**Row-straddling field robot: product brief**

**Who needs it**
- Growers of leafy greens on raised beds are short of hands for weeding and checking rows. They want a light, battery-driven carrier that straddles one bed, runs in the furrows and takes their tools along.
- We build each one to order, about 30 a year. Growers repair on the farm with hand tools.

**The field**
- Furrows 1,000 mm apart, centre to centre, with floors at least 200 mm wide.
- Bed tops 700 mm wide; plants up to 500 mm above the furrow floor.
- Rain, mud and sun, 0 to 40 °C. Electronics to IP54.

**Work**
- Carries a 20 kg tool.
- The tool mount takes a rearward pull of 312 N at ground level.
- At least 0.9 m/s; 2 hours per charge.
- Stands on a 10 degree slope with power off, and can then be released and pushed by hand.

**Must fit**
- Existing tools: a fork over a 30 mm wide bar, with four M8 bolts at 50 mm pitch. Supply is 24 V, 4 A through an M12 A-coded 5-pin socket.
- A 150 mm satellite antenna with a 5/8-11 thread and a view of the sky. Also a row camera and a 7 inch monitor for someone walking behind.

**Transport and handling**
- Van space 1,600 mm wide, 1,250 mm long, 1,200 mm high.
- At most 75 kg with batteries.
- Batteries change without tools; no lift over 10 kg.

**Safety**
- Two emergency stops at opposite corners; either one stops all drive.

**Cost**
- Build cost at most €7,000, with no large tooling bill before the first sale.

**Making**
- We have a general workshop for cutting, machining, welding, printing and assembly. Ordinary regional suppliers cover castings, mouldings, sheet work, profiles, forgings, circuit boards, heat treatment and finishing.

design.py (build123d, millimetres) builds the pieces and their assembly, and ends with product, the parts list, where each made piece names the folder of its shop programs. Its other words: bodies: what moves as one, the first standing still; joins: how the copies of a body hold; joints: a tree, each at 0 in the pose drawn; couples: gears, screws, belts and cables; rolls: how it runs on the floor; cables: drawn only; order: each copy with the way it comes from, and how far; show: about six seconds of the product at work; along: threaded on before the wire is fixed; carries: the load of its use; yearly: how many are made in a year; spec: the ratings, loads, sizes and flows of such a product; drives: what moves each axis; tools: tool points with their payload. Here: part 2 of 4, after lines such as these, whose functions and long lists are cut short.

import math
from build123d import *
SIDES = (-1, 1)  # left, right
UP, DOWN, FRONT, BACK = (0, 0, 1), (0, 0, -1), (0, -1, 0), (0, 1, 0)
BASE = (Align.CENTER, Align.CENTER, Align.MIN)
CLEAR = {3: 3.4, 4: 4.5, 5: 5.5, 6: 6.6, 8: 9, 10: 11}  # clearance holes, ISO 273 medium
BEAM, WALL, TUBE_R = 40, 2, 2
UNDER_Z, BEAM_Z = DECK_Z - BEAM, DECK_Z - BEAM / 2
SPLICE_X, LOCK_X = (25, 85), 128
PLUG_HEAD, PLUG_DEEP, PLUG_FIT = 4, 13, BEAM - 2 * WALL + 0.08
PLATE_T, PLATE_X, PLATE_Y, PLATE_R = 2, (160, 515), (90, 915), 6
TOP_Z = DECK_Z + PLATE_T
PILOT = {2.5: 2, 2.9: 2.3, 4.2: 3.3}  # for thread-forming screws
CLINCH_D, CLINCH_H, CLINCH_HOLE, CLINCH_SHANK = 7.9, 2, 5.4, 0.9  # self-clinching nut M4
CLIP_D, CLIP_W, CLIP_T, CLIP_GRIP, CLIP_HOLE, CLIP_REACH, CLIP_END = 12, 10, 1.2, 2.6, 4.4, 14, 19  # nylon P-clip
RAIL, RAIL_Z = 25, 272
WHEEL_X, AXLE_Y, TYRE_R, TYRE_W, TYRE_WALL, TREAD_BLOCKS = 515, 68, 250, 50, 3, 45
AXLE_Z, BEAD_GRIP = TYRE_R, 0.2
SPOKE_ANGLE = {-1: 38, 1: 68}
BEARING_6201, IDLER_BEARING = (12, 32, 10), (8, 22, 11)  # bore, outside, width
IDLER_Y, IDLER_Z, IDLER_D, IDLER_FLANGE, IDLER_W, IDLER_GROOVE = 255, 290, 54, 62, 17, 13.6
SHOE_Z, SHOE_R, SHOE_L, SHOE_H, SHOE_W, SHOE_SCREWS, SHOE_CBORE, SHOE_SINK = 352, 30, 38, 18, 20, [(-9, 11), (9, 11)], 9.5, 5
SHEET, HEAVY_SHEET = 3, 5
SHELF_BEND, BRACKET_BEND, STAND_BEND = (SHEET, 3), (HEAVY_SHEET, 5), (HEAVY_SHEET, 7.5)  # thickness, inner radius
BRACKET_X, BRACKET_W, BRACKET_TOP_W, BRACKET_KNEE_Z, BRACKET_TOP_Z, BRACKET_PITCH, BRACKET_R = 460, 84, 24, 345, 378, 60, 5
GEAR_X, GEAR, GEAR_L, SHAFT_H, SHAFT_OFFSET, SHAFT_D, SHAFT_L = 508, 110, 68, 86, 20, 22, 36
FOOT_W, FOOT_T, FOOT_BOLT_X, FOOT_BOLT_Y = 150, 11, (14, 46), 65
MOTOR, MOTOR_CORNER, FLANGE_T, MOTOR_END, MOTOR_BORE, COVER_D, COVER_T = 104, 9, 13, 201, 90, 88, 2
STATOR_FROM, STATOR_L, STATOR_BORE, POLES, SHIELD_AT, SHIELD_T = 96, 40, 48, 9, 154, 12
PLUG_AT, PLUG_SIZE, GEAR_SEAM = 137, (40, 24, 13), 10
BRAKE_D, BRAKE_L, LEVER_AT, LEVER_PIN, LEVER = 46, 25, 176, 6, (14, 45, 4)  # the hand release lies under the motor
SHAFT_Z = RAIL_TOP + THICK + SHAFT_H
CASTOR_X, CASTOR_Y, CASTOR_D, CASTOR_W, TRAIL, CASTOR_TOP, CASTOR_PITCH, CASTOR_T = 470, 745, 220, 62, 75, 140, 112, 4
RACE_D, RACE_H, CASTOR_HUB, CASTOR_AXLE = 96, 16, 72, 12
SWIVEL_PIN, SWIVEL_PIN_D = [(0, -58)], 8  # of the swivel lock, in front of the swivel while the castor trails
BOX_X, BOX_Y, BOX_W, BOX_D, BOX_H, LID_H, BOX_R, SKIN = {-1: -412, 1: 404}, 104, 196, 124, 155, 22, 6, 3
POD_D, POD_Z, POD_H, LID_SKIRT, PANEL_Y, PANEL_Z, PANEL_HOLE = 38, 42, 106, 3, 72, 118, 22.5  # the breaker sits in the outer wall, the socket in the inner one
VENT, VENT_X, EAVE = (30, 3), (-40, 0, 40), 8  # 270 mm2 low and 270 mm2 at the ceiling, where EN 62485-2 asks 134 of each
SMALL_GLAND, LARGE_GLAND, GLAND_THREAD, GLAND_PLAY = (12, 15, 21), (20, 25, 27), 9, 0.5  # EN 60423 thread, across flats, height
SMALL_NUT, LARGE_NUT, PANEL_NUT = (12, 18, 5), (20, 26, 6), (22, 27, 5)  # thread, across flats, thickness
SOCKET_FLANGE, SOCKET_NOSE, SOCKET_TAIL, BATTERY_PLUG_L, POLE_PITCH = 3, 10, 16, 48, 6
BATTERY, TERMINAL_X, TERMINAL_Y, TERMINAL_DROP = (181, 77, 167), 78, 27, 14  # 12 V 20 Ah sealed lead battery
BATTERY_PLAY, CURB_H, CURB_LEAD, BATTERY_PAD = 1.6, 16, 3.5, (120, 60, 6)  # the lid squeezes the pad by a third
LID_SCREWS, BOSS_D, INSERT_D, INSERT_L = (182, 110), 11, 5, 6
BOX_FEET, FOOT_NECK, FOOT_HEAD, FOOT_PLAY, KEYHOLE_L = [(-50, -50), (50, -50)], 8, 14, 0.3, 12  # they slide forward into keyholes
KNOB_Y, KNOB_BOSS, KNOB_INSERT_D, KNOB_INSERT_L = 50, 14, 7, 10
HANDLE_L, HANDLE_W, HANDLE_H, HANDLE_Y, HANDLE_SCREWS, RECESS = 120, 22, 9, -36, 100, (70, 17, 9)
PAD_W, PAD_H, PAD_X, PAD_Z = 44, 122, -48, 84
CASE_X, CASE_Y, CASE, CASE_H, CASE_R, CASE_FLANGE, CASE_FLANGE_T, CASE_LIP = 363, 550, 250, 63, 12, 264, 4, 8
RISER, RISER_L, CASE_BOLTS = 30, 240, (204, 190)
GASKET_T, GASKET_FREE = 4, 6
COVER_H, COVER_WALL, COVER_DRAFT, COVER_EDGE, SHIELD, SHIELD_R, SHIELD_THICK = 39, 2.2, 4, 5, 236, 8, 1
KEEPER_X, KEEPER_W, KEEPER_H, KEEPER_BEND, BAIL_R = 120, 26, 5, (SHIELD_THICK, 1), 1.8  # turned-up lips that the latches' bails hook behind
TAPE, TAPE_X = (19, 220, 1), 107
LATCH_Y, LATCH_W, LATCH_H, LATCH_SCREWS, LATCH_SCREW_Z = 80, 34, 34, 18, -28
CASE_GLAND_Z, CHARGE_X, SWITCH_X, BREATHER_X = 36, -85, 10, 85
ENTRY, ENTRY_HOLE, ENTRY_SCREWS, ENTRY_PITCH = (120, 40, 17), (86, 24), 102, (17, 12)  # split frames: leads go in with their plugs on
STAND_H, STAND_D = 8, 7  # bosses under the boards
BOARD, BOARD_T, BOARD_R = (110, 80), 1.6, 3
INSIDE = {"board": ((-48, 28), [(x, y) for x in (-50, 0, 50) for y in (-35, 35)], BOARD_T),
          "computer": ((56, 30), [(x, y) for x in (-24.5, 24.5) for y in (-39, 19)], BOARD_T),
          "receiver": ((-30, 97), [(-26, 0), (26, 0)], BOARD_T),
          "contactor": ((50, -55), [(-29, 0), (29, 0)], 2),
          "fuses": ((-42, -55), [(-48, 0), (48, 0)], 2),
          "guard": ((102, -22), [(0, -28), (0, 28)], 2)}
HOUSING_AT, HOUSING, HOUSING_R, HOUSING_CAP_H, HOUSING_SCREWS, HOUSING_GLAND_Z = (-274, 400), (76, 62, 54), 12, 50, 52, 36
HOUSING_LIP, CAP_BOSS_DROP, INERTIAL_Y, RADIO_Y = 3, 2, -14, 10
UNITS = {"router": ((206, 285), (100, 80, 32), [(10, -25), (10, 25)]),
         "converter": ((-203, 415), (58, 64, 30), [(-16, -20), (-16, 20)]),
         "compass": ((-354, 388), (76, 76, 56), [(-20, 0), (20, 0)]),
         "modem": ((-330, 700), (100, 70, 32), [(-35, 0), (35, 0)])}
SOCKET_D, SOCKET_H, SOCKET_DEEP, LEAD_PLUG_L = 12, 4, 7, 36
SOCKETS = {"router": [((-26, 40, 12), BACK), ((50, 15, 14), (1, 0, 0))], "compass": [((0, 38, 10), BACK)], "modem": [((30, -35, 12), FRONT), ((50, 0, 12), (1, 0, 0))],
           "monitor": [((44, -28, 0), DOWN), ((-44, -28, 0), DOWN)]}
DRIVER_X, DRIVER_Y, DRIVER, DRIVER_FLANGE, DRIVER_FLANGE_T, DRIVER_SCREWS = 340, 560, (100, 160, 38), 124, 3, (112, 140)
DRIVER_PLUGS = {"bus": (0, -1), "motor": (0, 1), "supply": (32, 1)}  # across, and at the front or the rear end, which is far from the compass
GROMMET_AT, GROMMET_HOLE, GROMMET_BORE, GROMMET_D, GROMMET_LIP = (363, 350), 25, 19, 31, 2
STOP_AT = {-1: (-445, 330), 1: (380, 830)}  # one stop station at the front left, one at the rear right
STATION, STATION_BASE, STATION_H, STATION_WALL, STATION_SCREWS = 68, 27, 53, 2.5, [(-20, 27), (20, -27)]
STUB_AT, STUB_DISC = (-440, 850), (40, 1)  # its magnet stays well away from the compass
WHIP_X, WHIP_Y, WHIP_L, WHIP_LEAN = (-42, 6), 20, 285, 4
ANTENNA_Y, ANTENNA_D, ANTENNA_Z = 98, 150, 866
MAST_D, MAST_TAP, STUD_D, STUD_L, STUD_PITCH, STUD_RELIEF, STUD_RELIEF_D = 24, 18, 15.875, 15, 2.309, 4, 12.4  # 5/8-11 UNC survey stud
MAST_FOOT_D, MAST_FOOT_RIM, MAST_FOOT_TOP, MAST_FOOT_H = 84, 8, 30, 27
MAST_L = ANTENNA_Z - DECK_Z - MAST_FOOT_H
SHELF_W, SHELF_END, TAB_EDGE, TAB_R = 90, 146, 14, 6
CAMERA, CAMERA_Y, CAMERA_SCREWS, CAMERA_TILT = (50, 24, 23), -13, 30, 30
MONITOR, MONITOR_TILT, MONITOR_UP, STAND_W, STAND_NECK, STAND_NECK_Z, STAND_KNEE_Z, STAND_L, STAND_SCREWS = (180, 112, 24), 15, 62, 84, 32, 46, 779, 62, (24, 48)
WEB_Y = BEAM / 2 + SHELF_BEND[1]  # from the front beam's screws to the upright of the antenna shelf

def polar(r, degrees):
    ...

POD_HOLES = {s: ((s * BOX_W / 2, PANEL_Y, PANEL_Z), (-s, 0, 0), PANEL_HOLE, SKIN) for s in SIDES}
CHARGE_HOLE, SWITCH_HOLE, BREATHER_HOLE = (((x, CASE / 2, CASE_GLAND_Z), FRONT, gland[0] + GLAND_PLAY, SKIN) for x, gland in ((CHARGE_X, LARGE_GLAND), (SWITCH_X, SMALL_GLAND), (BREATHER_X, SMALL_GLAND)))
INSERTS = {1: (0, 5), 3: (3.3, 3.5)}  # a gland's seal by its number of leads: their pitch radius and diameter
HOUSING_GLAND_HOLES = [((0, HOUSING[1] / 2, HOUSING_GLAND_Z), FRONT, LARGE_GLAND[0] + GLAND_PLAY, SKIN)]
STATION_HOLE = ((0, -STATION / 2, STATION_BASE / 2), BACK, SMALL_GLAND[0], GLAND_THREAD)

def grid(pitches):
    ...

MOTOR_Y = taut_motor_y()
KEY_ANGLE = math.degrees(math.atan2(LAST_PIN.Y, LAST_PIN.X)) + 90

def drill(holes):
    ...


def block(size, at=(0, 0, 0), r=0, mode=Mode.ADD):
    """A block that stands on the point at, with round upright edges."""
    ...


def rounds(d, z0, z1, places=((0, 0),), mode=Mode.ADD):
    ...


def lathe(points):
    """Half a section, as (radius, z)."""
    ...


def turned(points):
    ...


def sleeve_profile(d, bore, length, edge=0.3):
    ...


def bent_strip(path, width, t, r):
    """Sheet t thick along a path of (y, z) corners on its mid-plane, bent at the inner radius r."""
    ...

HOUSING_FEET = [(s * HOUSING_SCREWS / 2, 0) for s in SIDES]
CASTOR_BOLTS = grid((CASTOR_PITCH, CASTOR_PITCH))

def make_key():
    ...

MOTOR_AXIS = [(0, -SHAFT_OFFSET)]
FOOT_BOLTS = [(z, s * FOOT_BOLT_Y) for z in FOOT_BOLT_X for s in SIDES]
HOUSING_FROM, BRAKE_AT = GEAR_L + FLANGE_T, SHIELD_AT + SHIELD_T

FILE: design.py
def make_gearhead():
    with BuildPart() as case:
        block((GEAR, GEAR, GEAR_L), (0, -SHAFT_OFFSET, 0), 8)
        block((GEAR + 2, GEAR + 2, 1.5), (0, -SHAFT_OFFSET, GEAR_SEAM), mode=Mode.SUBTRACT)  # seam of the front cover
        block((GEAR - 2, GEAR - 2, 1.5), (0, -SHAFT_OFFSET, GEAR_SEAM), 7)
        with Locations((0, FOOT_T / 2 - SHAFT_H, GEAR_L / 2)):
            Box(FOOT_W, FOOT_T, GEAR_L)
            Box(GEAR, 2 * FOOT_T, GEAR_L, align=(Align.CENTER, Align.MIN, Align.CENTER))
        rounds(46, -3, 0)  # seal boss
        block((GEAR - 14, GEAR - 14, GEAR_L - 24), (0, -SHAFT_OFFSET, 16), 12, Mode.SUBTRACT)  # room of the gear stages
        rounds(25.1, -3, 16, mode=Mode.SUBTRACT)
        rounds(13, GEAR_L - 8, GEAR_L, MOTOR_AXIS, Mode.SUBTRACT)
        drill([((x, FOOT_T - SHAFT_H, z), (0, -1, 0), CLEAR[8], FOOT_T) for z, x in FOOT_BOLTS])
    return case.part


def make_gearhead_shaft():
    with BuildPart() as shaft:
        revolve(lathe([(0, -SHAFT_L), (SHAFT_D / 2 - 1, -SHAFT_L), (SHAFT_D / 2, 1 - SHAFT_L), (SHAFT_D / 2, -6), (12.5, -6), (12.5, 16.1), (27, 16.1), (27, 32), (14, 32), (14, 56), (0, 56)]), axis=Axis.Z)
        add(make_key(), mode=Mode.SUBTRACT)
    return shaft.part


def make_motor_flange():
    with BuildPart() as flange:
        block((MOTOR + 4, MOTOR + 4, FLANGE_T), (0, -SHAFT_OFFSET, GEAR_L), 7)
        rounds(BEARING_6201[1], GEAR_L + 3, HOUSING_FROM, MOTOR_AXIS, Mode.SUBTRACT)
        rounds(24, GEAR_L, HOUSING_FROM, MOTOR_AXIS, Mode.SUBTRACT)
    return flange.part


def make_motor_housing():
    corners = [(x, y - SHAFT_OFFSET) for x, y in grid((MOTOR - 15, MOTOR - 15))]
    with BuildPart() as housing:
        with BuildSketch(Plane.XY.offset(HOUSING_FROM)) as outline:
            with Locations(*MOTOR_AXIS):
                Rectangle(MOTOR, MOTOR)
                with GridLocations(MOTOR, MOTOR, 2, 2):  # flutes along the corners clear the flange screws
                    Circle(MOTOR_CORNER + 6, mode=Mode.SUBTRACT)
            fillet(outline.vertices(), 2)
        extrude(amount=MOTOR_END - HOUSING_FROM)
        block((MOTOR, MOTOR, 6), (0, -SHAFT_OFFSET, HOUSING_FROM), 5)
        rounds(10, HOUSING_FROM + 6, HOUSING_FROM + 12, corners)
        rounds(MOTOR_BORE, HOUSING_FROM, SHIELD_AT, MOTOR_AXIS, Mode.SUBTRACT)
        rounds(BEARING_6201[1], SHIELD_AT, SHIELD_AT + BEARING_6201[2], MOTOR_AXIS, Mode.SUBTRACT)
        rounds(24, SHIELD_AT, BRAKE_AT, MOTOR_AXIS, Mode.SUBTRACT)
        rounds(COVER_D - 6, BRAKE_AT, MOTOR_END, MOTOR_AXIS, Mode.SUBTRACT)
        drill([((0, -SHAFT_OFFSET - MOTOR / 2, LEVER_AT), (0, 1, 0), LEVER_PIN + 0.2, MOTOR / 4)])
        with Locations((0, MOTOR / 2 - SHAFT_OFFSET + PLUG_SIZE[2] / 2, PLUG_AT)):
            Box(PLUG_SIZE[1], PLUG_SIZE[2], PLUG_SIZE[0])  # keyed plug of the motor cable
    return housing.part


def make_motor_cover():
    with BuildPart() as cover:
        rounds(COVER_D, MOTOR_END, MOTOR_END + COVER_T, MOTOR_AXIS)
        chamfer(cover.edges().group_by(Axis.Z)[-1], 1)
    return cover.part


def make_motor_stator():
    with BuildPart() as stator:
        rounds(MOTOR_BORE, STATOR_FROM, STATOR_FROM + STATOR_L, MOTOR_AXIS)
        with Locations((0, -SHAFT_OFFSET, STATOR_FROM + STATOR_L / 2)):
            with PolarLocations(33, POLES):
                Box(13, 15, STATOR_L + 16)  # coils
            with PolarLocations(30, POLES, start_angle=180 / POLES):
                Box(20, 2.5, STATOR_L, mode=Mode.SUBTRACT)
        rounds(STATOR_BORE, STATOR_FROM, STATOR_FROM + STATOR_L, MOTOR_AXIS, Mode.SUBTRACT)
    return stator.part


def make_motor_rotor():  # pinion, shaft, magnets and brake disc
    magnet, shaft = STATOR_BORE / 2 - 0.5, 5.98
    return turned([(0, 38), (5, 38), (5, GEAR_L), (shaft, GEAR_L), (shaft, HOUSING_FROM), (8, HOUSING_FROM), (8, STATOR_FROM), (magnet, STATOR_FROM), (magnet, STATOR_FROM + STATOR_L), (8, STATOR_FROM + STATOR_L),
                   (8, SHIELD_AT), (shaft, SHIELD_AT), (shaft, BRAKE_AT + 0.2), (16, BRAKE_AT + 0.2), (16, BRAKE_AT + 5), (4, BRAKE_AT + 5), (4, BRAKE_AT + 12), (0, BRAKE_AT + 12)])


def make_motor_bearing():
    return turned(sleeve_profile(BEARING_6201[1], BEARING_6201[0], BEARING_6201[2]))


def make_hall_board():
    with BuildPart() as board:
        rounds(70, SHIELD_AT - BOARD_T, SHIELD_AT)
        rounds(36, SHIELD_AT - BOARD_T, SHIELD_AT, mode=Mode.SUBTRACT)
        with PolarLocations(21, 3, angular_range=120):
            with Locations((0, 0, SHIELD_AT - BOARD_T - 7)):
                Box(1.6, 4, 14)
    return board.part


def make_motor_brake():  # both together give 300 N at the ground: they hold 20 degrees, and the castors would lift at 345 N
    with BuildPart() as brake:
        rounds(BRAKE_D, BRAKE_AT + 5.2, BRAKE_AT + BRAKE_L)
        rounds(5, BRAKE_AT, BRAKE_AT + 6, [polar(19.5, a) for a in (90, 210, 330)])
        rounds(12, BRAKE_AT, BRAKE_AT + BRAKE_L, mode=Mode.SUBTRACT)
    return brake.part


def make_brake_lever():  # turned outward, its cam holds the brake open so that the robot can be pushed, and its switch blocks the driver
    """The motor's underside is z = 0."""
    w, length, t = LEVER
    with BuildPart() as lever:
        with BuildSketch(Plane.XY.offset(-0.2 - t)):
            with Locations((0, (length - w / 2) / 2)):
                SlotOverall(length + w / 2, w, rotation=90)
        extrude(amount=t)
        rounds(LEVER_PIN, -t, (MOTOR - BRAKE_D) / 2 - 0.2)
    return lever.part


# Castor, bought as one unit: the top plate's face is z = 0 and the wheel trails toward +y
CASTOR_DROP, CROWN_Z = CASTOR_D / 2 - RAIL_Z, -CASTOR_T - RACE_H


def make_castor_top():
    with BuildPart() as top:
        block((CASTOR_TOP, CASTOR_TOP, CASTOR_T), (0, 0, -CASTOR_T), 10)
        rounds(CLEAR[10], -CASTOR_T, 0, CASTOR_BOLTS, Mode.SUBTRACT)
        rounds(SWIVEL_PIN_D + 0.5, -CASTOR_T, 0, SWIVEL_PIN, Mode.SUBTRACT)  # the swivel lock's pin enters here
        under = CROWN_Z - CASTOR_T - 0.2  # upper race and king pin
        revolve(lathe([(0, -CASTOR_T), (0.38 * RACE_D, -CASTOR_T), (0.47 * RACE_D, -CASTOR_T - RACE_H / 2 + 0.2), (7, -CASTOR_T - RACE_H / 2 + 0.2), (7, under), (11, under), (8, under - 4), (0, under - 4)]), axis=Axis.Z)
    return top.part


def make_castor_fork():
    with BuildPart() as fork:
        with BuildSketch(Plane.XZ):
            with Locations((0, CROWN_Z - CASTOR_D)):
                RectangleRounded(CASTOR_HUB + 2 * CASTOR_T, 2 * CASTOR_D, 10)
                RectangleRounded(CASTOR_HUB, 2 * CASTOR_D - 2 * CASTOR_T, 6, mode=Mode.SUBTRACT)
        extrude(amount=CASTOR_D, both=True)
        with BuildSketch(Plane.YZ) as side:
            Polygon((-RACE_D / 2, CROWN_Z), (-RACE_D / 2, CROWN_Z - 16), (TRAIL - 14, CASTOR_DROP - 16), (TRAIL + 20, CASTOR_DROP - 16), (TRAIL + 16, CASTOR_DROP + 60), (RACE_D / 2, CROWN_Z), align=None)
            fillet(side.vertices().group_by(Axis.Y)[0], 14)
        extrude(amount=CASTOR_D, both=True, mode=Mode.INTERSECT)
        revolve(lathe([(0, CROWN_Z), (RACE_D / 2, CROWN_Z), (0.47 * RACE_D, CROWN_Z + RACE_H / 2), (0, CROWN_Z + RACE_H / 2)]), axis=Axis.Z)  # lower race
        rounds(14.2, CROWN_Z - CASTOR_T, 0, mode=Mode.SUBTRACT)
        block((24, 30, CASTOR_T), (0, -55, CROWN_Z - CASTOR_T), 4)  # ear of the swivel lock
        rounds(SWIVEL_PIN_D, CROWN_Z - 22, -CASTOR_T - 2, SWIVEL_PIN)  # its spring pin, drawn back
        rounds(14, CROWN_Z - 12, CROWN_Z - CASTOR_T, SWIVEL_PIN)
        rounds(20, CROWN_Z - 26, CROWN_Z - 16, SWIVEL_PIN)  # knob
        with Locations(Plane((0, TRAIL, CASTOR_DROP), z_dir=(1, 0, 0))):
            Cylinder(CASTOR_AXLE / 2, CASTOR_HUB + 30)
        for s in SIDES:  # bolt head and nut
            with BuildSketch(Plane((s * (CASTOR_HUB / 2 + CASTOR_T), TRAIL, CASTOR_DROP), z_dir=(s, 0, 0))):
                RegularPolygon(9.5, 6, major_radius=False)
            extrude(amount=8)
    return fork.part


def make_castor_wheel():
    r, w, hub = CASTOR_D / 2, CASTOR_W / 2, CASTOR_HUB / 2 - 0.2
    half = [(CASTOR_AXLE / 2 + 0.1, hub), (16, hub), (18, 8), (52, 8), (58, w), (r, w)]
    with BuildPart() as wheel:
        with BuildSketch(Plane.XZ) as section:
            Polygon(*[(x, -z) for x, z in half], *half[::-1], align=None)
            fillet(section.vertices().group_by(Axis.X)[-1], 22)
        revolve(axis=Axis.Z)
    return wheel.part


# Battery boxes
def make_battery_box():
    pocket = (BATTERY[0] + BATTERY_PLAY, BATTERY[1] + BATTERY_PLAY)
    curb, wall, neck = pocket[1] / 2 + CURB_LEAD, BOX_D / 2 - SKIN, PLATE_T + FOOT_PLAY
    with BuildPart() as box:
        block((BOX_W, BOX_D, BOX_H), r=BOX_R)
        block((BOX_W, 2 * POD_D, POD_H), (0, BOX_D / 2, POD_Z), BOX_R)
        block((BOX_W - 2 * SKIN, BOX_D - 2 * SKIN, BOX_H), (0, 0, SKIN), BOX_R - SKIN, Mode.SUBTRACT)
        block((BOX_W - 2 * SKIN, 2 * POD_D - 2 * SKIN, POD_H - 2 * SKIN), (0, BOX_D / 2, POD_Z + SKIN), BOX_R - SKIN, Mode.SUBTRACT)
        block((BOX_W - 2 * SKIN, 2 * curb + 1, CURB_H))  # a curb with a funnel mouth takes the battery
        block((*pocket, CURB_H), (0, 0, SKIN), mode=Mode.SUBTRACT)
        with BuildSketch(Plane.XY.offset(CURB_H - CURB_LEAD)):
            Rectangle(*pocket)
        extrude(amount=CURB_LEAD, taper=-45, mode=Mode.SUBTRACT)
        with BuildSketch(*[Plane.YZ.offset(x) for x, _ in BOX_FEET]):  # ribs lead it down to the curb
            Polygon((curb, SKIN), (wall, SKIN), (wall, CURB_H + wall - curb), (curb, CURB_H), align=None)
            mirror(about=Plane.YZ)
        extrude(amount=SKIN / 2, both=True)
        add([Location(foot) * turned([(0, 0), (FOOT_NECK / 2, 0), (FOOT_NECK / 2, -neck), (FOOT_HEAD / 2 - 1, -neck), (FOOT_HEAD / 2, -neck - 0.6), (FOOT_HEAD / 2, -neck - 2),
                                      (FOOT_HEAD / 2 - 1.5, -neck - 3.5), (0, -neck - 3.5)]) for foot in BOX_FEET])
        rounds(KNOB_BOSS, 0, CURB_H, [(0, KNOB_Y)])
        rounds(KNOB_INSERT_D, 0, KNOB_INSERT_L + 3, [(0, KNOB_Y)], Mode.SUBTRACT)
        for x in VENT_X:  # air comes in through the pod's floor
            block((*VENT, SKIN), (x, (BOX_D + POD_D) / 2, POD_Z), mode=Mode.SUBTRACT)
        for x, y in grid(LID_SCREWS):
            block((BOSS_D + 1, BOSS_D + 1, 14), (x, y, BOX_H - 14), 4)
        rounds(INSERT_D, BOX_H - INSERT_L - 3, BOX_H, grid(LID_SCREWS), Mode.SUBTRACT)
        drill(POD_HOLES.values())
    return box.part


LID_SEAT = 5  # under the lid's screw heads


def battery_lid():
    with BuildPart() as lid:
        block((BOX_W, BOX_D, LID_H), r=BOX_R)
        chamfer(lid.edges().group_by(Axis.Z)[-1], 2)
        block((BOX_W + 4, BOX_D + 4, LID_SKIRT + 2), (0, 0, -LID_SKIRT), BOX_R + 2)  # skirt that leads rain past the joint
        block((BOX_W + 1, BOX_D + 1, LID_SKIRT), (0, 0, -LID_SKIRT), BOX_R + 0.5, Mode.SUBTRACT)
        block((BOX_W - 2 * SKIN, BOX_D - 2 * SKIN, LID_H - SKIN), r=BOX_R - SKIN, mode=Mode.SUBTRACT)
        for x in VENT_X:  # charging gas leaves along the ceiling, under an eave
            block((VENT[0], 2 * SKIN, VENT[1]), (x, BOX_D / 2 - SKIN / 2, LID_H - SKIN - VENT[1]), mode=Mode.SUBTRACT)
        block((2 * VENT_X[-1] + VENT[0] + 2 * EAVE, 2 * EAVE, SKIN), (0, BOX_D / 2, LID_H - SKIN), 4)
        rounds(BOSS_D + 1, 0, LID_H - 2, grid(LID_SCREWS))
        rounds(CLEAR[4], 0, LID_H, grid(LID_SCREWS), Mode.SUBTRACT)
        rounds(8, LID_SEAT, LID_H, grid(LID_SCREWS), Mode.SUBTRACT)
        for x, y in grid(LID_SCREWS):  # rain runs out of the screws' wells
            block((BOX_W - LID_SCREWS[0], 3, LID_H), (math.copysign(BOX_W / 2, x), y, LID_SEAT), mode=Mode.SUBTRACT)
    return lid.part


HANDLE_FEET = [(s * HANDLE_SCREWS / 2, HANDLE_Y) for s in SIDES]


def make_battery_lid():
    w, d, h = RECESS
    with BuildPart() as lid:
        add(battery_lid())
        block((w + 2 * SKIN, d, h), (0, SKIN + (d - BOX_D) / 2, LID_H - SKIN - h))  # fingers reach under the handle here
        block((w, 2 * d, h), (0, -BOX_D / 2, LID_H - h), 4, Mode.SUBTRACT)
        rounds(CLEAR[4], 0, LID_H, HANDLE_FEET, Mode.SUBTRACT)
    return lid.part


def make_carrying_handle():  # drawn lying flat; lifted, the strap slides out of its end caps and takes a hand
    with BuildPart() as handle:
        with BuildSketch(Plane.XZ):
            Trapezoid(HANDLE_L, HANDLE_H, 60, align=(Align.CENTER, Align.MIN))
            Trapezoid(HANDLE_SCREWS - 12, HANDLE_H - 4, 45, align=(Align.CENTER, Align.MIN), mode=Mode.SUBTRACT)
        extrude(amount=HANDLE_W / 2, both=True)
        rounds(4, 0, HANDLE_H - 2, [(x, 0) for x, _ in HANDLE_FEET], Mode.SUBTRACT)
    return handle.part


def make_box_knob():  # DIN 6336 star knob
    with BuildPart() as knob:
        rounds(6, -12, 0)
        rounds(12, 0, 10)
        with BuildSketch(Plane.XY.offset(10)):
            Circle(16)
            with PolarLocations(19, 7):
                Circle(6, mode=Mode.SUBTRACT)
        extrude(amount=11)
    return knob.part


def make_battery():
    with BuildPart() as battery:
        block(BATTERY, r=3)
        for s in SIDES:
            block((26, 24, TERMINAL_DROP), (s * (TERMINAL_X + 1), TERMINAL_Y + 1, BATTERY[2] - TERMINAL_DROP), mode=Mode.SUBTRACT)
            block((12, 4, 12), (s * TERMINAL_X, TERMINAL_Y - 4, BATTERY[2] - TERMINAL_DROP))
    return battery.part


def make_battery_pad():
    with BuildPart() as pad:
        block(BATTERY_PAD)
    return pad.part


def make_front_pad():
    with BuildPart() as pad:
        block((PAD_W, PAD_H, 1.5), r=2)
    return pad.part


def make_breaker():  # the panel's inner face is z = 0
    with BuildPart() as breaker:
        block((44, 44, 24), (0, 0, -24), 5)
        rounds(22, 0, 12)
        block((6, 18, 14), (0, 0, 12), 2)
        rounds(6, -32, -24, [(s * 12, 0) for s in SIDES])
    return breaker.part


def make_battery_socket():  # the panel's outer face is z = 0
    with BuildPart() as socket:
        rounds(PANEL_NUT[0], -12, 0)
        rounds(28, 0, SOCKET_FLANGE)
        rounds(20, SOCKET_FLANGE, SOCKET_FLANGE + SOCKET_NOSE)
        rounds(5, -SOCKET_TAIL, -12, [(0, s * POLE_PITCH) for s in SIDES])
    return socket.part


def make_battery_plug():  # with its screw collar
    return turned([(10, 0), (13, 0), (13, 16), (11, 16), (11, BATTERY_PLUG_L - 8), (8, BATTERY_PLUG_L), (0, BATTERY_PLUG_L), (0, SOCKET_NOSE + 1), (10, SOCKET_NOSE + 1)])


def make_panel_nut(d, flats, thick):
    with BuildPart() as nut:
        hexagon(flats, 0, thick)
        rounds(d, 0, thick, mode=Mode.SUBTRACT)
    return nut.part


def leads(count):
    return [polar(INSERTS[count][0], 90 + 360 / count * n) for n in range(count)]


def make_gland(d, flats, height, count):  # sealing ring, body, insert and dome nut in one
    bore, body, nut = 2 * INSERTS[count][0] + INSERTS[count][1] + 1, 0.24 * height, 0.64 * height
    with BuildPart() as gland:
        revolve(lathe([(0, -GLAND_THREAD), (d / 2, -GLAND_THREAD), (d / 2, 0), (flats / 2 - 0.1, 0), (flats / 2 - 0.1, 1), (d / 2, 1), (d / 2, nut), (0.48 * flats, nut), (0.44 * flats, 0.85 * height), (bore / 2 + 1, height), (0, height)]), axis=Axis.Z)
        hexagon(flats, 1, body)
        hexagon(flats, body + 1, nut)
        rounds(bore, -GLAND_THREAD, body, mode=Mode.SUBTRACT)
        rounds(INSERTS[count][1], 0, height, leads(count), Mode.SUBTRACT)
    return gland.part


CHARGE_PINS = [(4, -2), (-4, -2), (0, 5)]  # plus, minus and inhibit


def make_charging_socket():  # with its cap on
    with BuildPart() as socket:
        rounds(LARGE_GLAND[0], -GLAND_THREAD, 0)
        rounds(26, 0, 3)
        rounds(22, 3, 18)
        rounds(3, -GLAND_THREAD - 5, -GLAND_THREAD, CHARGE_PINS)
    return socket.part


def make_breather():
    with BuildPart() as breather:
        rounds(SMALL_GLAND[0], -GLAND_THREAD, 0)
        hexagon(17, 0, 6)
    return breather.part


def make_power_switch():  # the panel's inner face is z = 0
    with BuildPart() as switch:
        block((28, 16, 16), (0, 0, -16), 2)
        rounds(SMALL_GLAND[0], 0, 10)
        rounds(4, 10, 24)
        rounds(3, -21, -16, [(s * 8, 0) for s in SIDES])
    return switch.part


def make_switch_boot():  # nut and rubber boot in one
    with BuildPart() as boot:
        hexagon(17, 0, 5)
        revolve(lathe([(0, 5), (7.5, 5), (7.5, 9), (4, 14), (3.5, 23), (0, 24)]), axis=Axis.Z)
        rounds(SMALL_GLAND[0], 0, 8, mode=Mode.SUBTRACT)
        rounds(4.2, 0, 22, mode=Mode.SUBTRACT)
    return boot.part


def entry_place(lead):
    column, row, _ = lead
    return (column * ENTRY_PITCH[0], row * ENTRY_PITCH[1] / 2)


def make_entry_frame(leads):  # both halves, the gasket and the slit rubber inserts in one
    with BuildPart() as frame:
        block(ENTRY, r=5)
        block((*ENTRY_HOLE, 1), (0, 0, ENTRY[2] - 1), mode=Mode.SUBTRACT)
        rounds(CLEAR[4], 0, ENTRY[2], [(s * ENTRY_SCREWS / 2, 0) for s in SIDES], Mode.SUBTRACT)
        for lead in leads.values():
            rounds(lead[2], 0, ENTRY[2], [entry_place(lead)], Mode.SUBTRACT)
    return frame.part


# Electronics case
def inside_screws(*names):
    return [(INSIDE[n][0][0] + x, INSIDE[n][0][1] + y) for n in names for x, y in INSIDE[n][1]]


BOARDS = [name for name in INSIDE if name != "computer"]  # it alone takes smaller screws
LATCH_Z = CASE_H - CASE_FLANGE_T
LATCH_HOLES = [((s * CASE / 2, way * LATCH_Y + y * LATCH_SCREWS / 2, LATCH_Z + LATCH_SCREW_Z), (-s, 0, 0), PILOT[2.9], 9) for s in SIDES for way in SIDES for y in SIDES]
ENTRY_WALLS = [Plane(Vector(way) * CASE / 2 + Vector(0, 0, CASE_GLAND_Z), x_dir=Vector(UP).cross(Vector(way)), z_dir=way) for way in (FRONT, (-1, 0, 0))]
ENTRY_PILOTS = [(wall.from_local_coords((s * ENTRY_SCREWS / 2, 0)), -wall.z_dir, PILOT[4.2], 9) for wall in ENTRY_WALLS for s in SIDES]


def make_case():
    room = CASE - 2 * SKIN
    with BuildPart() as case:
        block((CASE, CASE, CASE_H), r=CASE_R)
        block((CASE_FLANGE, CASE_FLANGE, CASE_FLANGE_T), (0, 0, CASE_H - CASE_FLANGE_T), 4)
        block((room - 0.5, room - 0.5, CASE_LIP), (0, 0, CASE_H), CASE_R - SKIN)  # lip that locates the lid
        block((room, room, CASE_H - 6 - SKIN), (0, 0, SKIN), CASE_R - SKIN, Mode.SUBTRACT)
        block((room - 4, room - 4, CASE_H), (0, 0, CASE_LIP + SKIN), CASE_R - SKIN - 2, Mode.SUBTRACT)
        rounds(STAND_D, SKIN, SKIN + STAND_H, inside_screws(*INSIDE))
        for d, names in ((2.9, BOARDS), (2.5, ["computer"])):
            rounds(PILOT[d], 2, SKIN + STAND_H, inside_screws(*names), Mode.SUBTRACT)
        rounds(BOSS_D, SKIN, INSERT_L + 3 + SKIN, grid(CASE_BOLTS))  # blind, so that the floor stays tight
        rounds(INSERT_D, 0, INSERT_L + 3, grid(CASE_BOLTS), Mode.SUBTRACT)
        for mouth, way, d, depth in LATCH_HOLES + ENTRY_PILOTS:
            with Locations(Plane(mouth, z_dir=way)):
                Cylinder(1.5 * d, depth + 2, align=BASE)
        with BuildSketch(*ENTRY_WALLS):
            RectangleRounded(*ENTRY_HOLE, 3)
        extrude(amount=-SKIN, mode=Mode.SUBTRACT)
        drill([CHARGE_HOLE, SWITCH_HOLE, BREATHER_HOLE, *LATCH_HOLES, *ENTRY_PILOTS])
    return case.part


def cover_form(wall):
    """The lid's outside, or with its wall the room in it."""
    with BuildPart() as form:
        with BuildSketch():
            RectangleRounded(CASE - 2 * wall, CASE - 2 * wall, CASE_R - wall)
        extrude(amount=COVER_H - wall, taper=COVER_DRAFT)
        fillet(form.edges().group_by(Axis.Z)[-1], COVER_EDGE - wall)
    return form.part


def make_case_lid():
    with BuildPart() as lid:
        block((CASE_FLANGE, CASE_FLANGE, COVER_WALL))
        add(cover_form(0))
        add(cover_form(COVER_WALL), mode=Mode.SUBTRACT)
    return lid.part


def make_case_gasket():  # drawn free; the latches squeeze it by a third
    with BuildPart() as gasket:
        block((CASE_FLANGE - 1, CASE_FLANGE - 1, GASKET_FREE), r=4)
        block((CASE - 4, CASE - 4, GASKET_FREE), r=CASE_R - 2, mode=Mode.SUBTRACT)
    return gasket.part


def make_sun_shield():
    t = SHIELD_THICK
    keepers = bent_strip([(-KEEPER_X - t / 2, KEEPER_H), (-KEEPER_X - t / 2, t / 2), (KEEPER_X + t / 2, t / 2), (KEEPER_X + t / 2, KEEPER_H)], KEEPER_W, *KEEPER_BEND)
    with BuildPart() as shield:
        block((SHIELD, SHIELD, t), r=SHIELD_R)
        with Locations(*[Location((0, s * LATCH_Y), 90) for s in SIDES]):
            add(keepers)
    return shield.part


def make_shield_tape():
    with BuildPart() as tape:
        block(TAPE)
    return tape.part


BAIL_AT = (KEEPER_X - BAIL_R - CASE / 2, 0, CASE_FLANGE_T + GASKET_T + COVER_H + TAPE[2] + SHIELD_THICK + BAIL_R)  # its bar lies in the keeper's corner


def make_lid_latch():  # base, lever and bail in one, drawn shut
    """Its own x points out from the case's wall, z up from the flange's underside."""
    ledge, (hook, _, top) = (CASE_FLANGE - CASE) / 2, BAIL_AT
    with BuildPart() as latch:
        block((1.5, LATCH_W - 4, LATCH_H - 4), (0.75, 0, -LATCH_H))  # base
        with Locations(Plane((5.5, 0, -7), z_dir=BACK)):
            Cylinder(5, LATCH_W + 4)  # over-centre pivot
        block((2, LATCH_W - 10, 15), (9, 0, -22))  # lever, shut
        for s in SIDES:
            with BuildLine(Plane.XZ.offset(s * LATCH_W / 2)) as bail:
                FilletPolyline((6, -7), (ledge + 3, -2), (ledge + 3, 10), (0, top), (hook, top), radius=3)
            with BuildSketch(Plane(bail.wire() @ 0, z_dir=bail.wire() % 0)):
                Circle(1.2)
            sweep(path=bail.wire())
        with Locations(Plane(BAIL_AT, z_dir=BACK)):
            Cylinder(BAIL_R, LATCH_W + 4)
        drill([((0, s * LATCH_SCREWS / 2, LATCH_SCREW_Z), (1, 0, 0), CLEAR[3], 1.5) for s in SIDES])
    return latch.part

def bare_board(size, name, hole=3.2):
    block((*size, BOARD_T), r=BOARD_R)
    rounds(hole, 0, BOARD_T, INSIDE[name][1], Mode.SUBTRACT)


def make_control_board():
    with BuildPart() as board:
        bare_board(BOARD, "board")
    return board.part


def make_computer():
    with BuildPart() as computer:
        bare_board((56, 85), "computer", 2.75)
        block((22, 22, 10), (0, -12, BOARD_T))  # heat sink
        for x in (-18, 0, 18):
            block((15, 18, 15), (x, 34, BOARD_T))  # USB and Ethernet sockets
        block((5, 46, 8), (-24.5, -10, BOARD_T))  # pin header
    return computer.part


def make_gnss_receiver():
    with BuildPart() as receiver:
        bare_board((60, 34), "receiver")
        block((22, 17, 3), (0, 0, BOARD_T))
        rounds(6.4, BOARD_T, 12, [(-16, -9)])  # SMA socket
        block((8, 9, 6), (17, -10, BOARD_T))
    return receiver.part


def make_contactor():
    with BuildPart() as contactor:
        block((68, 18, 2), r=4)
        rounds(40, 0, 36)
        rounds(6, 36, 44, [(s * 10, 0) for s in SIDES])
        block((12, 8, 8), (0, 21, 20))  # coil plug
        rounds(3.4, 0, 2, INSIDE["contactor"][1], Mode.SUBTRACT)
    return contactor.part


# The battery stud feeds the first two fuses and the drive stud the other four; the return bus joins all its screws
FUSES, RETURNS = ("logic", "charger", "precharge", "left", "right", "tool"), ("board", "charger", "left", "right", "converter", "tool", "guard", "battery")
FUSE_X, RETURN_X = ({name: (k - (len(names) - 1) / 2) * pitch for k, name in enumerate(names)} for names, pitch in ((FUSES, 13), (RETURNS, 10)))
FUSE_ROW, FEEDS = 23, {"battery": (-26, -10), "drive": (26, -10)}


def make_fuse_block():
    with BuildPart() as fuses:
        block((106, 18, 2), r=4)
        block((84, 60, 16), r=3)
        for x in FUSE_X.values():
            block((5, 19, 12), (x, 7, 16))
        rounds(6, 16, 20, [(x, FUSE_ROW) for x in FUSE_X.values()] + [(x, -FUSE_ROW) for x in RETURN_X.values()] + list(FEEDS.values()))
        rounds(3.4, 0, 2, INSIDE["fuses"][1], Mode.SUBTRACT)
    return fuses.part


GUARD_Y = {"in": 14, "minus": 0, "out": -14}


def make_battery_guard():
    with BuildPart() as guard:
        block((16, 66, 2), r=4)
        block((24, 46, 16), r=3)
        rounds(6, 16, 20, [(0, y) for y in GUARD_Y.values()])
        rounds(3.4, 0, 2, INSIDE["guard"][1], Mode.SUBTRACT)
    return guard.part


# Other deck equipment
def make_sensor_housing():
    w, d, h = HOUSING
    with BuildPart() as housing:
        block(HOUSING, r=HOUSING_R)
        chamfer(housing.edges().group_by(Axis.Z)[-1], 1)
        block((w - 2 * SKIN - 0.6, d - 2 * SKIN - 0.6, HOUSING_LIP), (0, 0, h), HOUSING_R - SKIN)  # rain stops at this lip under the cap
        block((w - 2 * SKIN, d - 2 * SKIN, h - 2 * SKIN), (0, 0, SKIN), HOUSING_R - SKIN, Mode.SUBTRACT)
        block((w - 2 * SKIN - 4, d - 2 * SKIN - 4, h), (0, 0, 2 * SKIN), HOUSING_R - SKIN - 2, Mode.SUBTRACT)
        rounds(9, 0, h - CAP_BOSS_DROP, HOUSING_FEET)
        rounds(CLEAR[4], 0, h, HOUSING_FEET, Mode.SUBTRACT)
        drill(HOUSING_GLAND_HOLES)
    return housing.part


def make_sensor_cap():
    w, d, _ = HOUSING
    with BuildPart() as cap:
        block((w, d, HOUSING_CAP_H), r=HOUSING_R)
        fillet(cap.edges().group_by(Axis.Z)[-1], 8)
        chamfer(cap.edges().group_by(Axis.Z)[0], 1)
        block((w - 2 * SKIN, d - 2 * SKIN, HOUSING_CAP_H - 2 * SKIN), r=HOUSING_R - SKIN, mode=Mode.SUBTRACT)
        rounds(BOSS_D, -CAP_BOSS_DROP, HOUSING_CAP_H - SKIN, HOUSING_FEET)
        rounds(INSERT_D, -CAP_BOSS_DROP, INSERT_L + 3 - CAP_BOSS_DROP, HOUSING_FEET, Mode.SUBTRACT)
    return cap.part


def make_inertial_unit():
    with BuildPart() as unit:
        block((40, 22, 14), r=2)
    return unit.part


def make_radio_receiver():
    with BuildPart() as unit:
        block((40, 20, 12), r=2)
    return unit.part


TAP_DEEP = 8  # of the M4 holes under the bought units


def boss(mouth, way, d, height):
    """A socket or a lead's strain relief, rooted in a unit's wall."""
    with Locations(Plane(Vector(mouth) - Vector(way), z_dir=way)):
        Cylinder(d / 2, height + 1, align=BASE)


def socket_bores(name):
    return [(Vector(mouth) + Vector(way) * SOCKET_H, -Vector(way), 8, SOCKET_DEEP) for mouth, way in SOCKETS[name]]


def sockets(name):
    for mouth, way in SOCKETS[name]:
        boss(mouth, way, SOCKET_D, SOCKET_H)
    drill(socket_bores(name))


def make_lead_plug():  # with its screw ring
    return turned([(0, 1 - SOCKET_DEEP), (4, 1 - SOCKET_DEEP), (4, 0), (5, 0), (5, 5), (6.2, 5), (6.2, LEAD_PLUG_L - 8), (3.5, LEAD_PLUG_L), (0, LEAD_PLUG_L)])


def make_tool_socket():  # moulded on its lead, with its cap on; the neck lies in a cable clip
    return turned([(0, -16), (4, -16), (CLIP_D / 2, -CLIP_W), (CLIP_D / 2, CLIP_W), (7, CLIP_W), (7, 34), (0, 34)])


def whip_plane(x):
    return Plane((x, WHIP_Y, UNITS["router"][1][2]), z_dir=(math.sin(math.radians(WHIP_LEAN)), 0, math.cos(math.radians(WHIP_LEAN))))


def make_router():
    _, size, screws = UNITS["router"]
    with BuildPart() as router:
        block(size, r=8)
        chamfer(router.edges().group_by(Axis.Z)[-1], 2)
        for x in WHIP_X:
            with Locations(whip_plane(x)):
                Cylinder(5, 20)
        sockets("router")
        rounds(4, 0, TAP_DEEP, screws, Mode.SUBTRACT)
    return router.part


def make_whip():
    return turned([(0, 10), (5, 10), (5, 85), (6.5, 88), (6.5, 150), (4, WHIP_L - 3), (2, WHIP_L), (0, WHIP_L)])


# The converter's potted leads: mouth and outward direction
CONVERTER_LEADS = {"plus": ((29, -22, 10), (1, 0, 0)), "minus": ((29, -16, 10), (1, 0, 0)), "router": ((29, 0, 12), (1, 0, 0)), "monitor": ((29, 16, 12), (1, 0, 0)),
                   "five volts": ((8, 32, 12), BACK), "modem": ((-12, 32, 12), BACK)}
RELIEF_H = 3


def make_converter():
    _, size, screws = UNITS["converter"]
    with BuildPart() as converter:
        block(size, r=3)
        with Locations((0, 0, size[2])):
            with GridLocations(0, 8, 1, 7):
                Box(size[0], 4.5, 20, mode=Mode.SUBTRACT)
        for mouth, way in CONVERTER_LEADS.values():
            boss(mouth, way, 5.5, RELIEF_H)
        rounds(4, 0, TAP_DEEP, screws, Mode.SUBTRACT)
    return converter.part


def make_compass():
    _, size, screws = UNITS["compass"]
    with BuildPart() as compass:
        rounds(size[0], 0, size[2])
        fillet(compass.edges().group_by(Axis.Z)[-1], 32)
        sockets("compass")
        rounds(4, 0, TAP_DEEP, screws, Mode.SUBTRACT)
    return compass.part


MODEM_COAX, ANTENNA_COAX, COAX_H = ((20, 35, 12), BACK), ((17, 0, 7), (1, 0, 0)), 12  # SMA sockets with their plugs on


def make_modem():
    _, size, screws = UNITS["modem"]
    with BuildPart() as modem:
        block(size, r=6)
        fillet(modem.edges().group_by(Axis.Z)[-1], 3)
        sockets("modem")
        boss(*MODEM_COAX, 8, COAX_H)
        rounds(4, 0, TAP_DEEP, screws, Mode.SUBTRACT)
    return modem.part


def make_motor_driver():  # hangs by its flange
    with BuildPart() as driver:
        block(DRIVER, r=3)
        block((DRIVER_FLANGE, DRIVER[1], DRIVER_FLANGE_T), r=3)
        with Locations((0, 0, DRIVER[2])):
            with GridLocations(10, 0, 9, 1):
                Box(6, DRIVER[1] - 50, 20, mode=Mode.SUBTRACT)
        for x, end in DRIVER_PLUGS.values():
            block((26, 12, 14), (x, end * (DRIVER[1] / 2 + 6), 20))
        rounds(CLEAR[4], 0, DRIVER_FLANGE_T, grid(DRIVER_SCREWS), Mode.SUBTRACT)
    return driver.part


def make_stub_aerial():
    return turned([(0, 0), (18, 0), (18, 7), (9, 14), (12, 22), (6, 32), (1.5, 35), (1.5, 70), (3, 72), (3, 88), (0, 88)])


def make_aerial_disc():  # the aerial's magnet holds on it
    with BuildPart() as disc:
        rounds(STUB_DISC[0], 0, STUB_DISC[1])
    return disc.part


def make_modem_aerial():
    return turned([(0, 0), (8, 0), (8, 3), (4, 9), (2.5, 12), (2, 50), (0, 50)])


def make_station_base():
    with BuildPart() as base:
        block((STATION, STATION, STATION_BASE), r=5)
        block((STATION - 2 * STATION_WALL, STATION - 2 * STATION_WALL, STATION_BASE), (0, 0, STATION_WALL), 3, Mode.SUBTRACT)
        block((20, GLAND_THREAD, STATION_BASE - 3), (0, (GLAND_THREAD - STATION) / 2, 0))
        rounds(CLEAR[4], 0, STATION_WALL, STATION_SCREWS, Mode.SUBTRACT)
        drill([STATION_HOLE])
    return base.part


def make_station_lid():
    with BuildPart() as lid:
        block((STATION, STATION, STATION_H - STATION_BASE), (0, 0, STATION_BASE), 5)
        fillet(lid.edges().group_by(Axis.Z)[-1], 2)
        block((STATION - 2 * STATION_WALL, STATION - 2 * STATION_WALL, STATION_H - STATION_BASE), (0, 0, STATION_BASE - STATION_WALL), 3, Mode.SUBTRACT)
        rounds(22, STATION_BASE, STATION_H, mode=Mode.SUBTRACT)
        rounds(6, STATION_H - 1.5, STATION_H, grid((STATION - 13, STATION - 13)), Mode.SUBTRACT)
    return lid.part


def make_stop_button():  # the lid's top is z = 0
    with BuildPart() as button:
        rounds(29.5, 0, 11)
        rounds(22, -13, 0)
        rounds(29, -9, -STATION_WALL)
        rounds(18.3, 5, 11, mode=Mode.SUBTRACT)
    return button.part


def make_stop_contacts():  # two blocks, shut in the station
    with BuildPart() as contacts:
        block((29.5, 29.5, 6), (0, 0, -19), 2)
        block((20, 26, 28), (0, 0, -47))
    return contacts.part


def make_stop_head():
    with BuildPart() as head:
        rounds(40, 20, 39)
        fillet(head.edges().group_by(Axis.Z)[-1], 9.5)
        rounds(18, 10, 20)
    return head.part


def make_grommet():
    with BuildPart() as grommet:
        for z in (-GROMMET_LIP, PLATE_T):
            rounds(GROMMET_D, z, z + GROMMET_LIP)
        fillet(grommet.edges(), 0.4 * GROMMET_LIP)
        rounds(GROMMET_HOLE, 0, PLATE_T)
        rounds(GROMMET_BORE, -GROMMET_LIP, PLATE_T + GROMMET_LIP, mode=Mode.SUBTRACT)
    return grommet.part


CLIP_AXIS = Vector(-CLIP_REACH, 0, CLIP_D / 2 + CLIP_T)


def make_cable_clip():
    """Its screw stands on the origin, and the cable runs along y."""
    with BuildPart() as clip:
        with Locations(Plane(CLIP_AXIS, z_dir=BACK)):
            Cylinder(CLIP_D / 2 + CLIP_T, CLIP_W)
        block((CLIP_END, CLIP_W, CLIP_GRIP), (CLIP_END / 2 - CLIP_REACH, 0, 0))  # both legs, drawn shut
        fillet(clip.edges().filter_by(Axis.Z).group_by(Axis.X)[-1], 0.4 * CLIP_W)
        with Locations(Plane(CLIP_AXIS, z_dir=BACK)):
            Cylinder(CLIP_D / 2, CLIP_W, mode=Mode.SUBTRACT)
        rounds(CLIP_HOLE, 0, CLIP_GRIP, mode=Mode.SUBTRACT)
    return clip.part


def make_antenna_shelf():
    """Its own origin lies under the beam, between its two screws."""
    end = SHELF_END - BEAM / 2
    with BuildPart() as shelf:
        add(bent_strip([(-TAB_EDGE, -SHEET / 2), (WEB_Y + SHEET / 2, -SHEET / 2), (WEB_Y + SHEET / 2, BEAM - SHEET / 2), (end, BEAM - SHEET / 2)], SHELF_W, *SHELF_BEND))
        fillet([e for e in shelf.edges().filter_by(Axis.Z) if not 0 < e.center().Y < end - 1], TAB_R)
        rounds(CLEAR[6], -SHEET, 0, [(s * SPLICE_X[0], 0) for s in SIDES], Mode.SUBTRACT)
        rounds(CLEAR[8], 0, BEAM, [(0, ANTENNA_Y - BEAM / 2)], Mode.SUBTRACT)
    return shelf.part


MAST_FOOT_PROFILE = [(CLEAR[8] / 2, 0), (MAST_FOOT_D / 2, 0), (MAST_FOOT_D / 2, MAST_FOOT_RIM), (MAST_FOOT_TOP / 2, MAST_FOOT_H), (CLEAR[8] / 2, MAST_FOOT_H)]


def make_antenna_foot():
    return turned(MAST_FOOT_PROFILE)


def make_antenna_post():
    return turned([(4, 0), (MAST_D / 2, 0), (MAST_D / 2, MAST_L), (STUD_RELIEF_D / 2, MAST_L), (STUD_RELIEF_D / 2, MAST_L + STUD_RELIEF), (STUD_D / 2, MAST_L + STUD_RELIEF),
                   (STUD_D / 2, MAST_L + STUD_L - 1.5), (STUD_D / 2 - 1.5, MAST_L + STUD_L), (0, MAST_L + STUD_L), (0, MAST_TAP), (4, MAST_TAP)])


def make_antenna_base():
    r = ANTENNA_D / 2
    with BuildPart() as base:
        revolve(lathe([(STUD_D / 2, 0), (17, 0), (19, 13), (40, 17), (r - 4, 29), (r, 31), (r, 35), (0, 35), (0, STUD_L + 3), (STUD_D / 2, STUD_L + 3)]), axis=Axis.Z)
        boss(*ANTENNA_COAX, 8, COAX_H)
    return base.part


def make_antenna_dome():
    r = ANTENNA_D / 2
    with BuildPart() as dome:
        with BuildSketch(Plane.XZ):
            with BuildLine():
                Polyline((0, 55), (0, 35), (r, 35), (r, 38))
                TangentArc((0, 55), (r, 38), tangent=(1, 0))
            make_face()
        revolve(axis=Axis.Z)
    return dome.part


CAMERA_HOLES = [(s * CAMERA_SCREWS / 2, 0) for s in SIDES]


def make_camera_bracket():
    reach = BEAM / 2 - CAMERA_Y + CAMERA[1] / 2
    with BuildPart() as bracket:
        block((CAMERA[0], reach + TAB_EDGE, SHEET), (0, (TAB_EDGE - reach) / 2, 0), SHEET)
        rounds(CLEAR[6], 0, SHEET, mode=Mode.SUBTRACT)
        rounds(CLEAR[4], 0, SHEET, [(x, CAMERA_Y - BEAM / 2) for x, _ in CAMERA_HOLES], Mode.SUBTRACT)
    return bracket.part


CAMERA_LEAD = ((-CAMERA[0] / 2, 0, 8), (-1, 0, 0))  # moulded in, with a USB plug on its far end


def make_camera():
    with BuildPart() as camera:
        block(CAMERA, r=3)
        with Locations(Location((0, 4 - CAMERA[1] / 2, 15), (90 + CAMERA_TILT, 0, 0))):
            Cylinder(7, 12, align=BASE)  # the lens looks down at the row
        boss(*CAMERA_LEAD, 7, RELIEF_H)
        rounds(4, 0, TAP_DEEP, CAMERA_HOLES, Mode.SUBTRACT)
    return camera.part


STAND_KNEE = Vector(0, -BEAM / 2 - STAND_BEND[1] - HEAVY_SHEET / 2, STAND_KNEE_Z - UNDER_Z)
STAND_UP = Vector(0, -math.sin(math.radians(MONITOR_TILT)), math.cos(math.radians(MONITOR_TILT)))
STAND_OUT = Vector(0, STAND_UP.Z, -STAND_UP.Y)  # toward the operator, who walks behind


def make_monitor_stand():
    """Its own origin lies under the rear beam, between its two screws."""
    t, tip = HEAVY_SHEET, STAND_KNEE + STAND_UP * STAND_L
    with BuildPart() as stand:
        add(bent_strip([(TAB_EDGE, -t / 2), (STAND_KNEE.Y, -t / 2), (STAND_KNEE.Y, STAND_KNEE.Z), (tip.Y, tip.Z)], STAND_W, *STAND_BEND))
        with BuildSketch(Plane.XZ):
            half = [(STAND_W / 2, -t), (STAND_W / 2, BEAM / 2), (STAND_NECK / 2, STAND_NECK_Z), (STAND_NECK / 2, tip.Z + t)]
            Polygon(*half, *[(-x, z) for x, z in half[::-1]], align=None)
        extrude(amount=STAND_W, both=True, mode=Mode.INTERSECT)
        rounds(CLEAR[6], -t, 0, [(s * (SPLICE_X[1] - SPLICE_X[0]) / 2, 0) for s in SIDES], Mode.SUBTRACT)
        drill([(STAND_KNEE + STAND_UP * h - STAND_OUT * t / 2, STAND_OUT, CLEAR[4], t) for h in STAND_SCREWS])
    return stand.part


MONITOR_HOLES = [(0, h - MONITOR_UP) for h in STAND_SCREWS]


def make_monitor():
    """Its back lies on z = 0."""
    w, h, t = MONITOR
    with BuildPart() as monitor:
        block((w - 24, h - 24, t), r=6)
        chamfer(monitor.edges().group_by(Axis.Z)[0], 5)
        block((w, h, t - 10), (0, 0, 10), 5)
        block((w - 24, h - 24, 2), (0, 0, t - 2), mode=Mode.SUBTRACT)
        sockets("monitor")
        rounds(4, 0, TAP_DEEP, MONITOR_HOLES, Mode.SUBTRACT)
    return monitor.part


def make_monitor_glass():
    w, h, t = MONITOR
    with BuildPart() as glass:
        block((w - 24, h - 24, 1), (0, 0, t - 2))
    return glass.part


# Standard parts; machine screws without a lock nut go in with medium thread lock
def make_beam_plug():
    with BuildPart() as plug:
        block((BEAM, BEAM, PLUG_HEAD), r=1.5)
        chamfer(plug.edges().group_by(Axis.Z)[-1], 1)
        block((PLUG_FIT, PLUG_FIT, PLUG_DEEP), (0, 0, -PLUG_DEEP), 1)
        block((BEAM - 4 * WALL, BEAM - 4 * WALL, PLUG_DEEP), (0, 0, -PLUG_DEEP), 1, Mode.SUBTRACT)
    return plug.part


HEX_HEAD = {6: (10, 4), 8: (13, 5.3), 10: (16, 6.4)}  # ISO 4017: across flats, height
LOCK_NUT = {6: (10, 5.2, 7), 8: (13, 6.8, 9.2), 10: (16, 8.4, 11.4), 12: (18, 10.8, 14.4)}  # ISO 7040: across flats, hexagon, height
WASHER = {6: (6.4, 12, 1.6), 12: (13, 24, 2.5)}  # ISO 7089: bore, outside, thickness
HEAVY_WASHER = (6.4, 17, 3)  # DIN 7349
CAP_HEAD = {4: (7, 3), 5: (8.5, 4), 6: (10, 5), 8: (13, 6)}  # ISO 4762: head, key
BUTTON_HEAD = {4: (7.6, 2.2, 2.5)}  # ISO 7380: head, height, key
SUNK_HEAD = {4: (8.96, 2.5), 6: (13.44, 4)}  # ISO 10642: head, key
PAN_HEAD = {2.5: (4.8, 2.1), 2.9: (5.5, 2.4), 4.2: (8, 3.1)}  # thread-forming screws: head, height


def hexagon(flats, z0, z1, mode=Mode.ADD):
    with BuildSketch(Plane.XY.offset(z0)) as outline:
        RegularPolygon(flats / 2, 6, major_radius=False)
    extrude(outline.sketch, amount=z1 - z0, mode=mode)


def shank(d, length):
    return [(0, -length), (d / 2 - 0.5, -length), (d / 2, 0.5 - length)]


def socket_screw(d, length, head, key):
    top = head[-1][1]
    with BuildPart() as screw:
        revolve(lathe(shank(d, length) + head + [(0, top)]), axis=Axis.Z)
        hexagon(key, top - 0.45 * d, top, Mode.SUBTRACT)
    return screw.part


def make_hex_bolt(d, length):
    with BuildPart() as bolt:
        revolve(lathe(shank(d, length) + [(d / 2, 0), (0, 0)]), axis=Axis.Z)
        hexagon(HEX_HEAD[d][0], 0, HEX_HEAD[d][1])
    return bolt.part


def make_cap_screw(d, length):
    r, key = CAP_HEAD[d][0] / 2, CAP_HEAD[d][1]
    return socket_screw(d, length, [(d / 2, 0), (r, 0), (r, 0.9 * d), (r - 0.1 * d, d)], key)


def make_button_screw(d, length):
    head, h, key = BUTTON_HEAD[d]
    return socket_screw(d, length, [(d / 2, 0), (head / 2, 0), (head / 2, 0.15 * h), (0.4 * head, 0.65 * h), (0.25 * head, h)], key)


def make_countersunk_screw(d, length):
    head, key = SUNK_HEAD[d]
    return socket_screw(d, length, [(d / 2, (d - head) / 2), (head / 2, 0)], key)


def make_set_screw():
    return socket_screw(6, 8, [(3, 0)], 3)


def make_forming_screw(d, length):
    head, h = PAN_HEAD[d]
    with BuildPart() as screw:
        revolve(lathe([(0, -length), (0.3, -length), (d / 2, 0.8 * d - length), (d / 2, 0), (head / 2, 0), (head / 2, 0.55 * h), (0.33 * head, h), (0, h)]), axis=Axis.Z)
        for size in ((0.5 * head, 0.7, h), (0.7, 0.5 * head, h)):
            block(size, (0, 0, h / 2), mode=Mode.SUBTRACT)
    return screw.part


def make_lock_nut(d):
    flats, body, h = LOCK_NUT[d]
    with BuildPart() as nut:
        hexagon(flats, 0, body)
        rounds(0.92 * flats, body, h)
        rounds(d, 0, h, mode=Mode.SUBTRACT)
    return nut.part


def ring(bore, d, length):
    return turned([(bore / 2, 0), (d / 2, 0), (d / 2, length), (bore / 2, length)])


def make_washer(d):
    return ring(*WASHER[d])


def make_insert(d, outside, length):
    return turned([(d / 2, -length), (outside / 2, -length), (outside / 2, 0), (d / 2, 0)])


def make_clinch_nut():
    return turned([(2, -CLINCH_SHANK), (CLINCH_HOLE / 2, -CLINCH_SHANK), (CLINCH_HOLE / 2, 0), (CLINCH_D / 2, 0), (CLINCH_D / 2, CLINCH_H), (2, CLINCH_H)])


def make_inner_ring(bore, d, width):
    return ring(bore, bore + 0.32 * (d - bore), width)


def make_outer_ring(bore, d, width):  # with its balls and both rubber seals (2RS)
    inner, edge = bore / 2 + 0.16 * (d - bore) + 0.05, d / 2 - 0.13 * (d - bore)
    return turned([(inner, 0.3), (edge, 0.3), (edge, 0), (d / 2, 0), (d / 2, width), (edge, width), (edge, width - 0.3), (inner, width - 0.3)])


RIVET_D, RIVET_GRIP, RIVET_HEAD, RIVET_RIM, RIVET_CROWN, RIVET_BULB, RIVET_MANDREL = 4, PLATE_T + WALL, 8.4, 0.59, 1.7, 5.8, 2.45  # blind rivet 4 x 8


def make_rivet():
    bore, back = RIVET_MANDREL / 2 - 0.02, -RIVET_GRIP
    with BuildPart() as body:
        with BuildSketch(Plane.XZ):
            with BuildLine():
                Polyline((RIVET_HEAD / 2, RIVET_RIM), (RIVET_HEAD / 2, 0), (RIVET_D / 2, 0), (RIVET_D / 2, back))
                Spline((RIVET_D / 2, back), (RIVET_BULB / 2, back - 0.4 * RIVET_D), (0.54 * RIVET_D, back - RIVET_D), tangents=((1, 0), (-0.2, -1)))  # swollen by the mandrel
                Polyline((0.54 * RIVET_D, back - RIVET_D), (bore, back - RIVET_D), (bore, RIVET_CROWN))
                ThreePointArc((bore, RIVET_CROWN), (0.32 * RIVET_HEAD, RIVET_RIM + 0.72 * (RIVET_CROWN - RIVET_RIM)), (RIVET_HEAD / 2, RIVET_RIM))
            make_face()
        revolve(axis=Axis.Z)
    return body.part


def make_rivet_mandrel():
    top, tail = 0.3 * RIVET_CROWN, -RIVET_GRIP - RIVET_D
    with BuildPart() as mandrel:
        rounds(RIVET_MANDREL, tail, top)
        rounds(0.92 * RIVET_D, tail - 0.4 * RIVET_D, tail)
        fillet(mandrel.edges().group_by(Axis.Z)[0], 0.25 * RIVET_D)
    return mandrel.part


# Places
def at(x, y, z, up=UP):
    return Location(Plane((x, y, z), z_dir=up))


def lying(x, y, z, way):
    """Own z along a level direction, own y up."""
    return Location(Plane((x, y, z), x_dir=Vector(UP).cross(Vector(way)), z_dir=way))


def standing(x, y, z, s):
    """Own x outward."""
    return Location((x, y, z), (0, 0, 90 - 90 * s))


def on_axle(s, z=0):
    return Location(Plane((s * (WHEEL_X - z), AXLE_Y, AXLE_Z), x_dir=(0, *polar(1, SPOKE_ANGLE[s])), z_dir=(-s, 0, 0)))


def on_motor(s, z=0, y=0):
    return lying(s * (GEAR_X + z), MOTOR_Y, SHAFT_Z + y, (s, 0, 0))


def on_shaft(s, x=GEAR_X):
    return Location(Plane((s * x, MOTOR_Y, SHAFT_Z), x_dir=(0, *polar(1, KEY_ANGLE)), z_dir=(s, 0, 0)))


def on_idler(s, x):
    return lying(s * x, IDLER_Y, IDLER_Z, (s, 0, 0))


def on_shoe(s):
    return lying(s * (BRACKET_X + HEAVY_SHEET), IDLER_Y, SHOE_Z, (s, 0, 0))


def on_station(s, z=0):
    return (*STOP_AT[s], TOP_Z + z)


def in_box(s, x=0, y=0, z=0):
    return (BOX_X[s] + x, BOX_Y + y, TOP_Z + z)


def in_case(x, y, z):
    return (CASE_X + x, CASE_Y + y, z)


def on_deck(name, x=0, y=0, z=0):
    return (UNITS[name][0][0] + x, UNITS[name][0][1] + y, TOP_Z + z)


def in_housing(x, y, z):
    return (HOUSING_AT[0] + x, HOUSING_AT[1] + y, TOP_Z + z)


def in_holes(origin, holes):
    return [lying(*(Vector(origin) + Vector(mouth)), -Vector(way)) for mouth, way, _, _ in holes]


def behind_holes(origin, holes):
    return [lying(*(Vector(origin) + Vector(mouth) + Vector(way) * depth), way) for mouth, way, _, depth in holes]
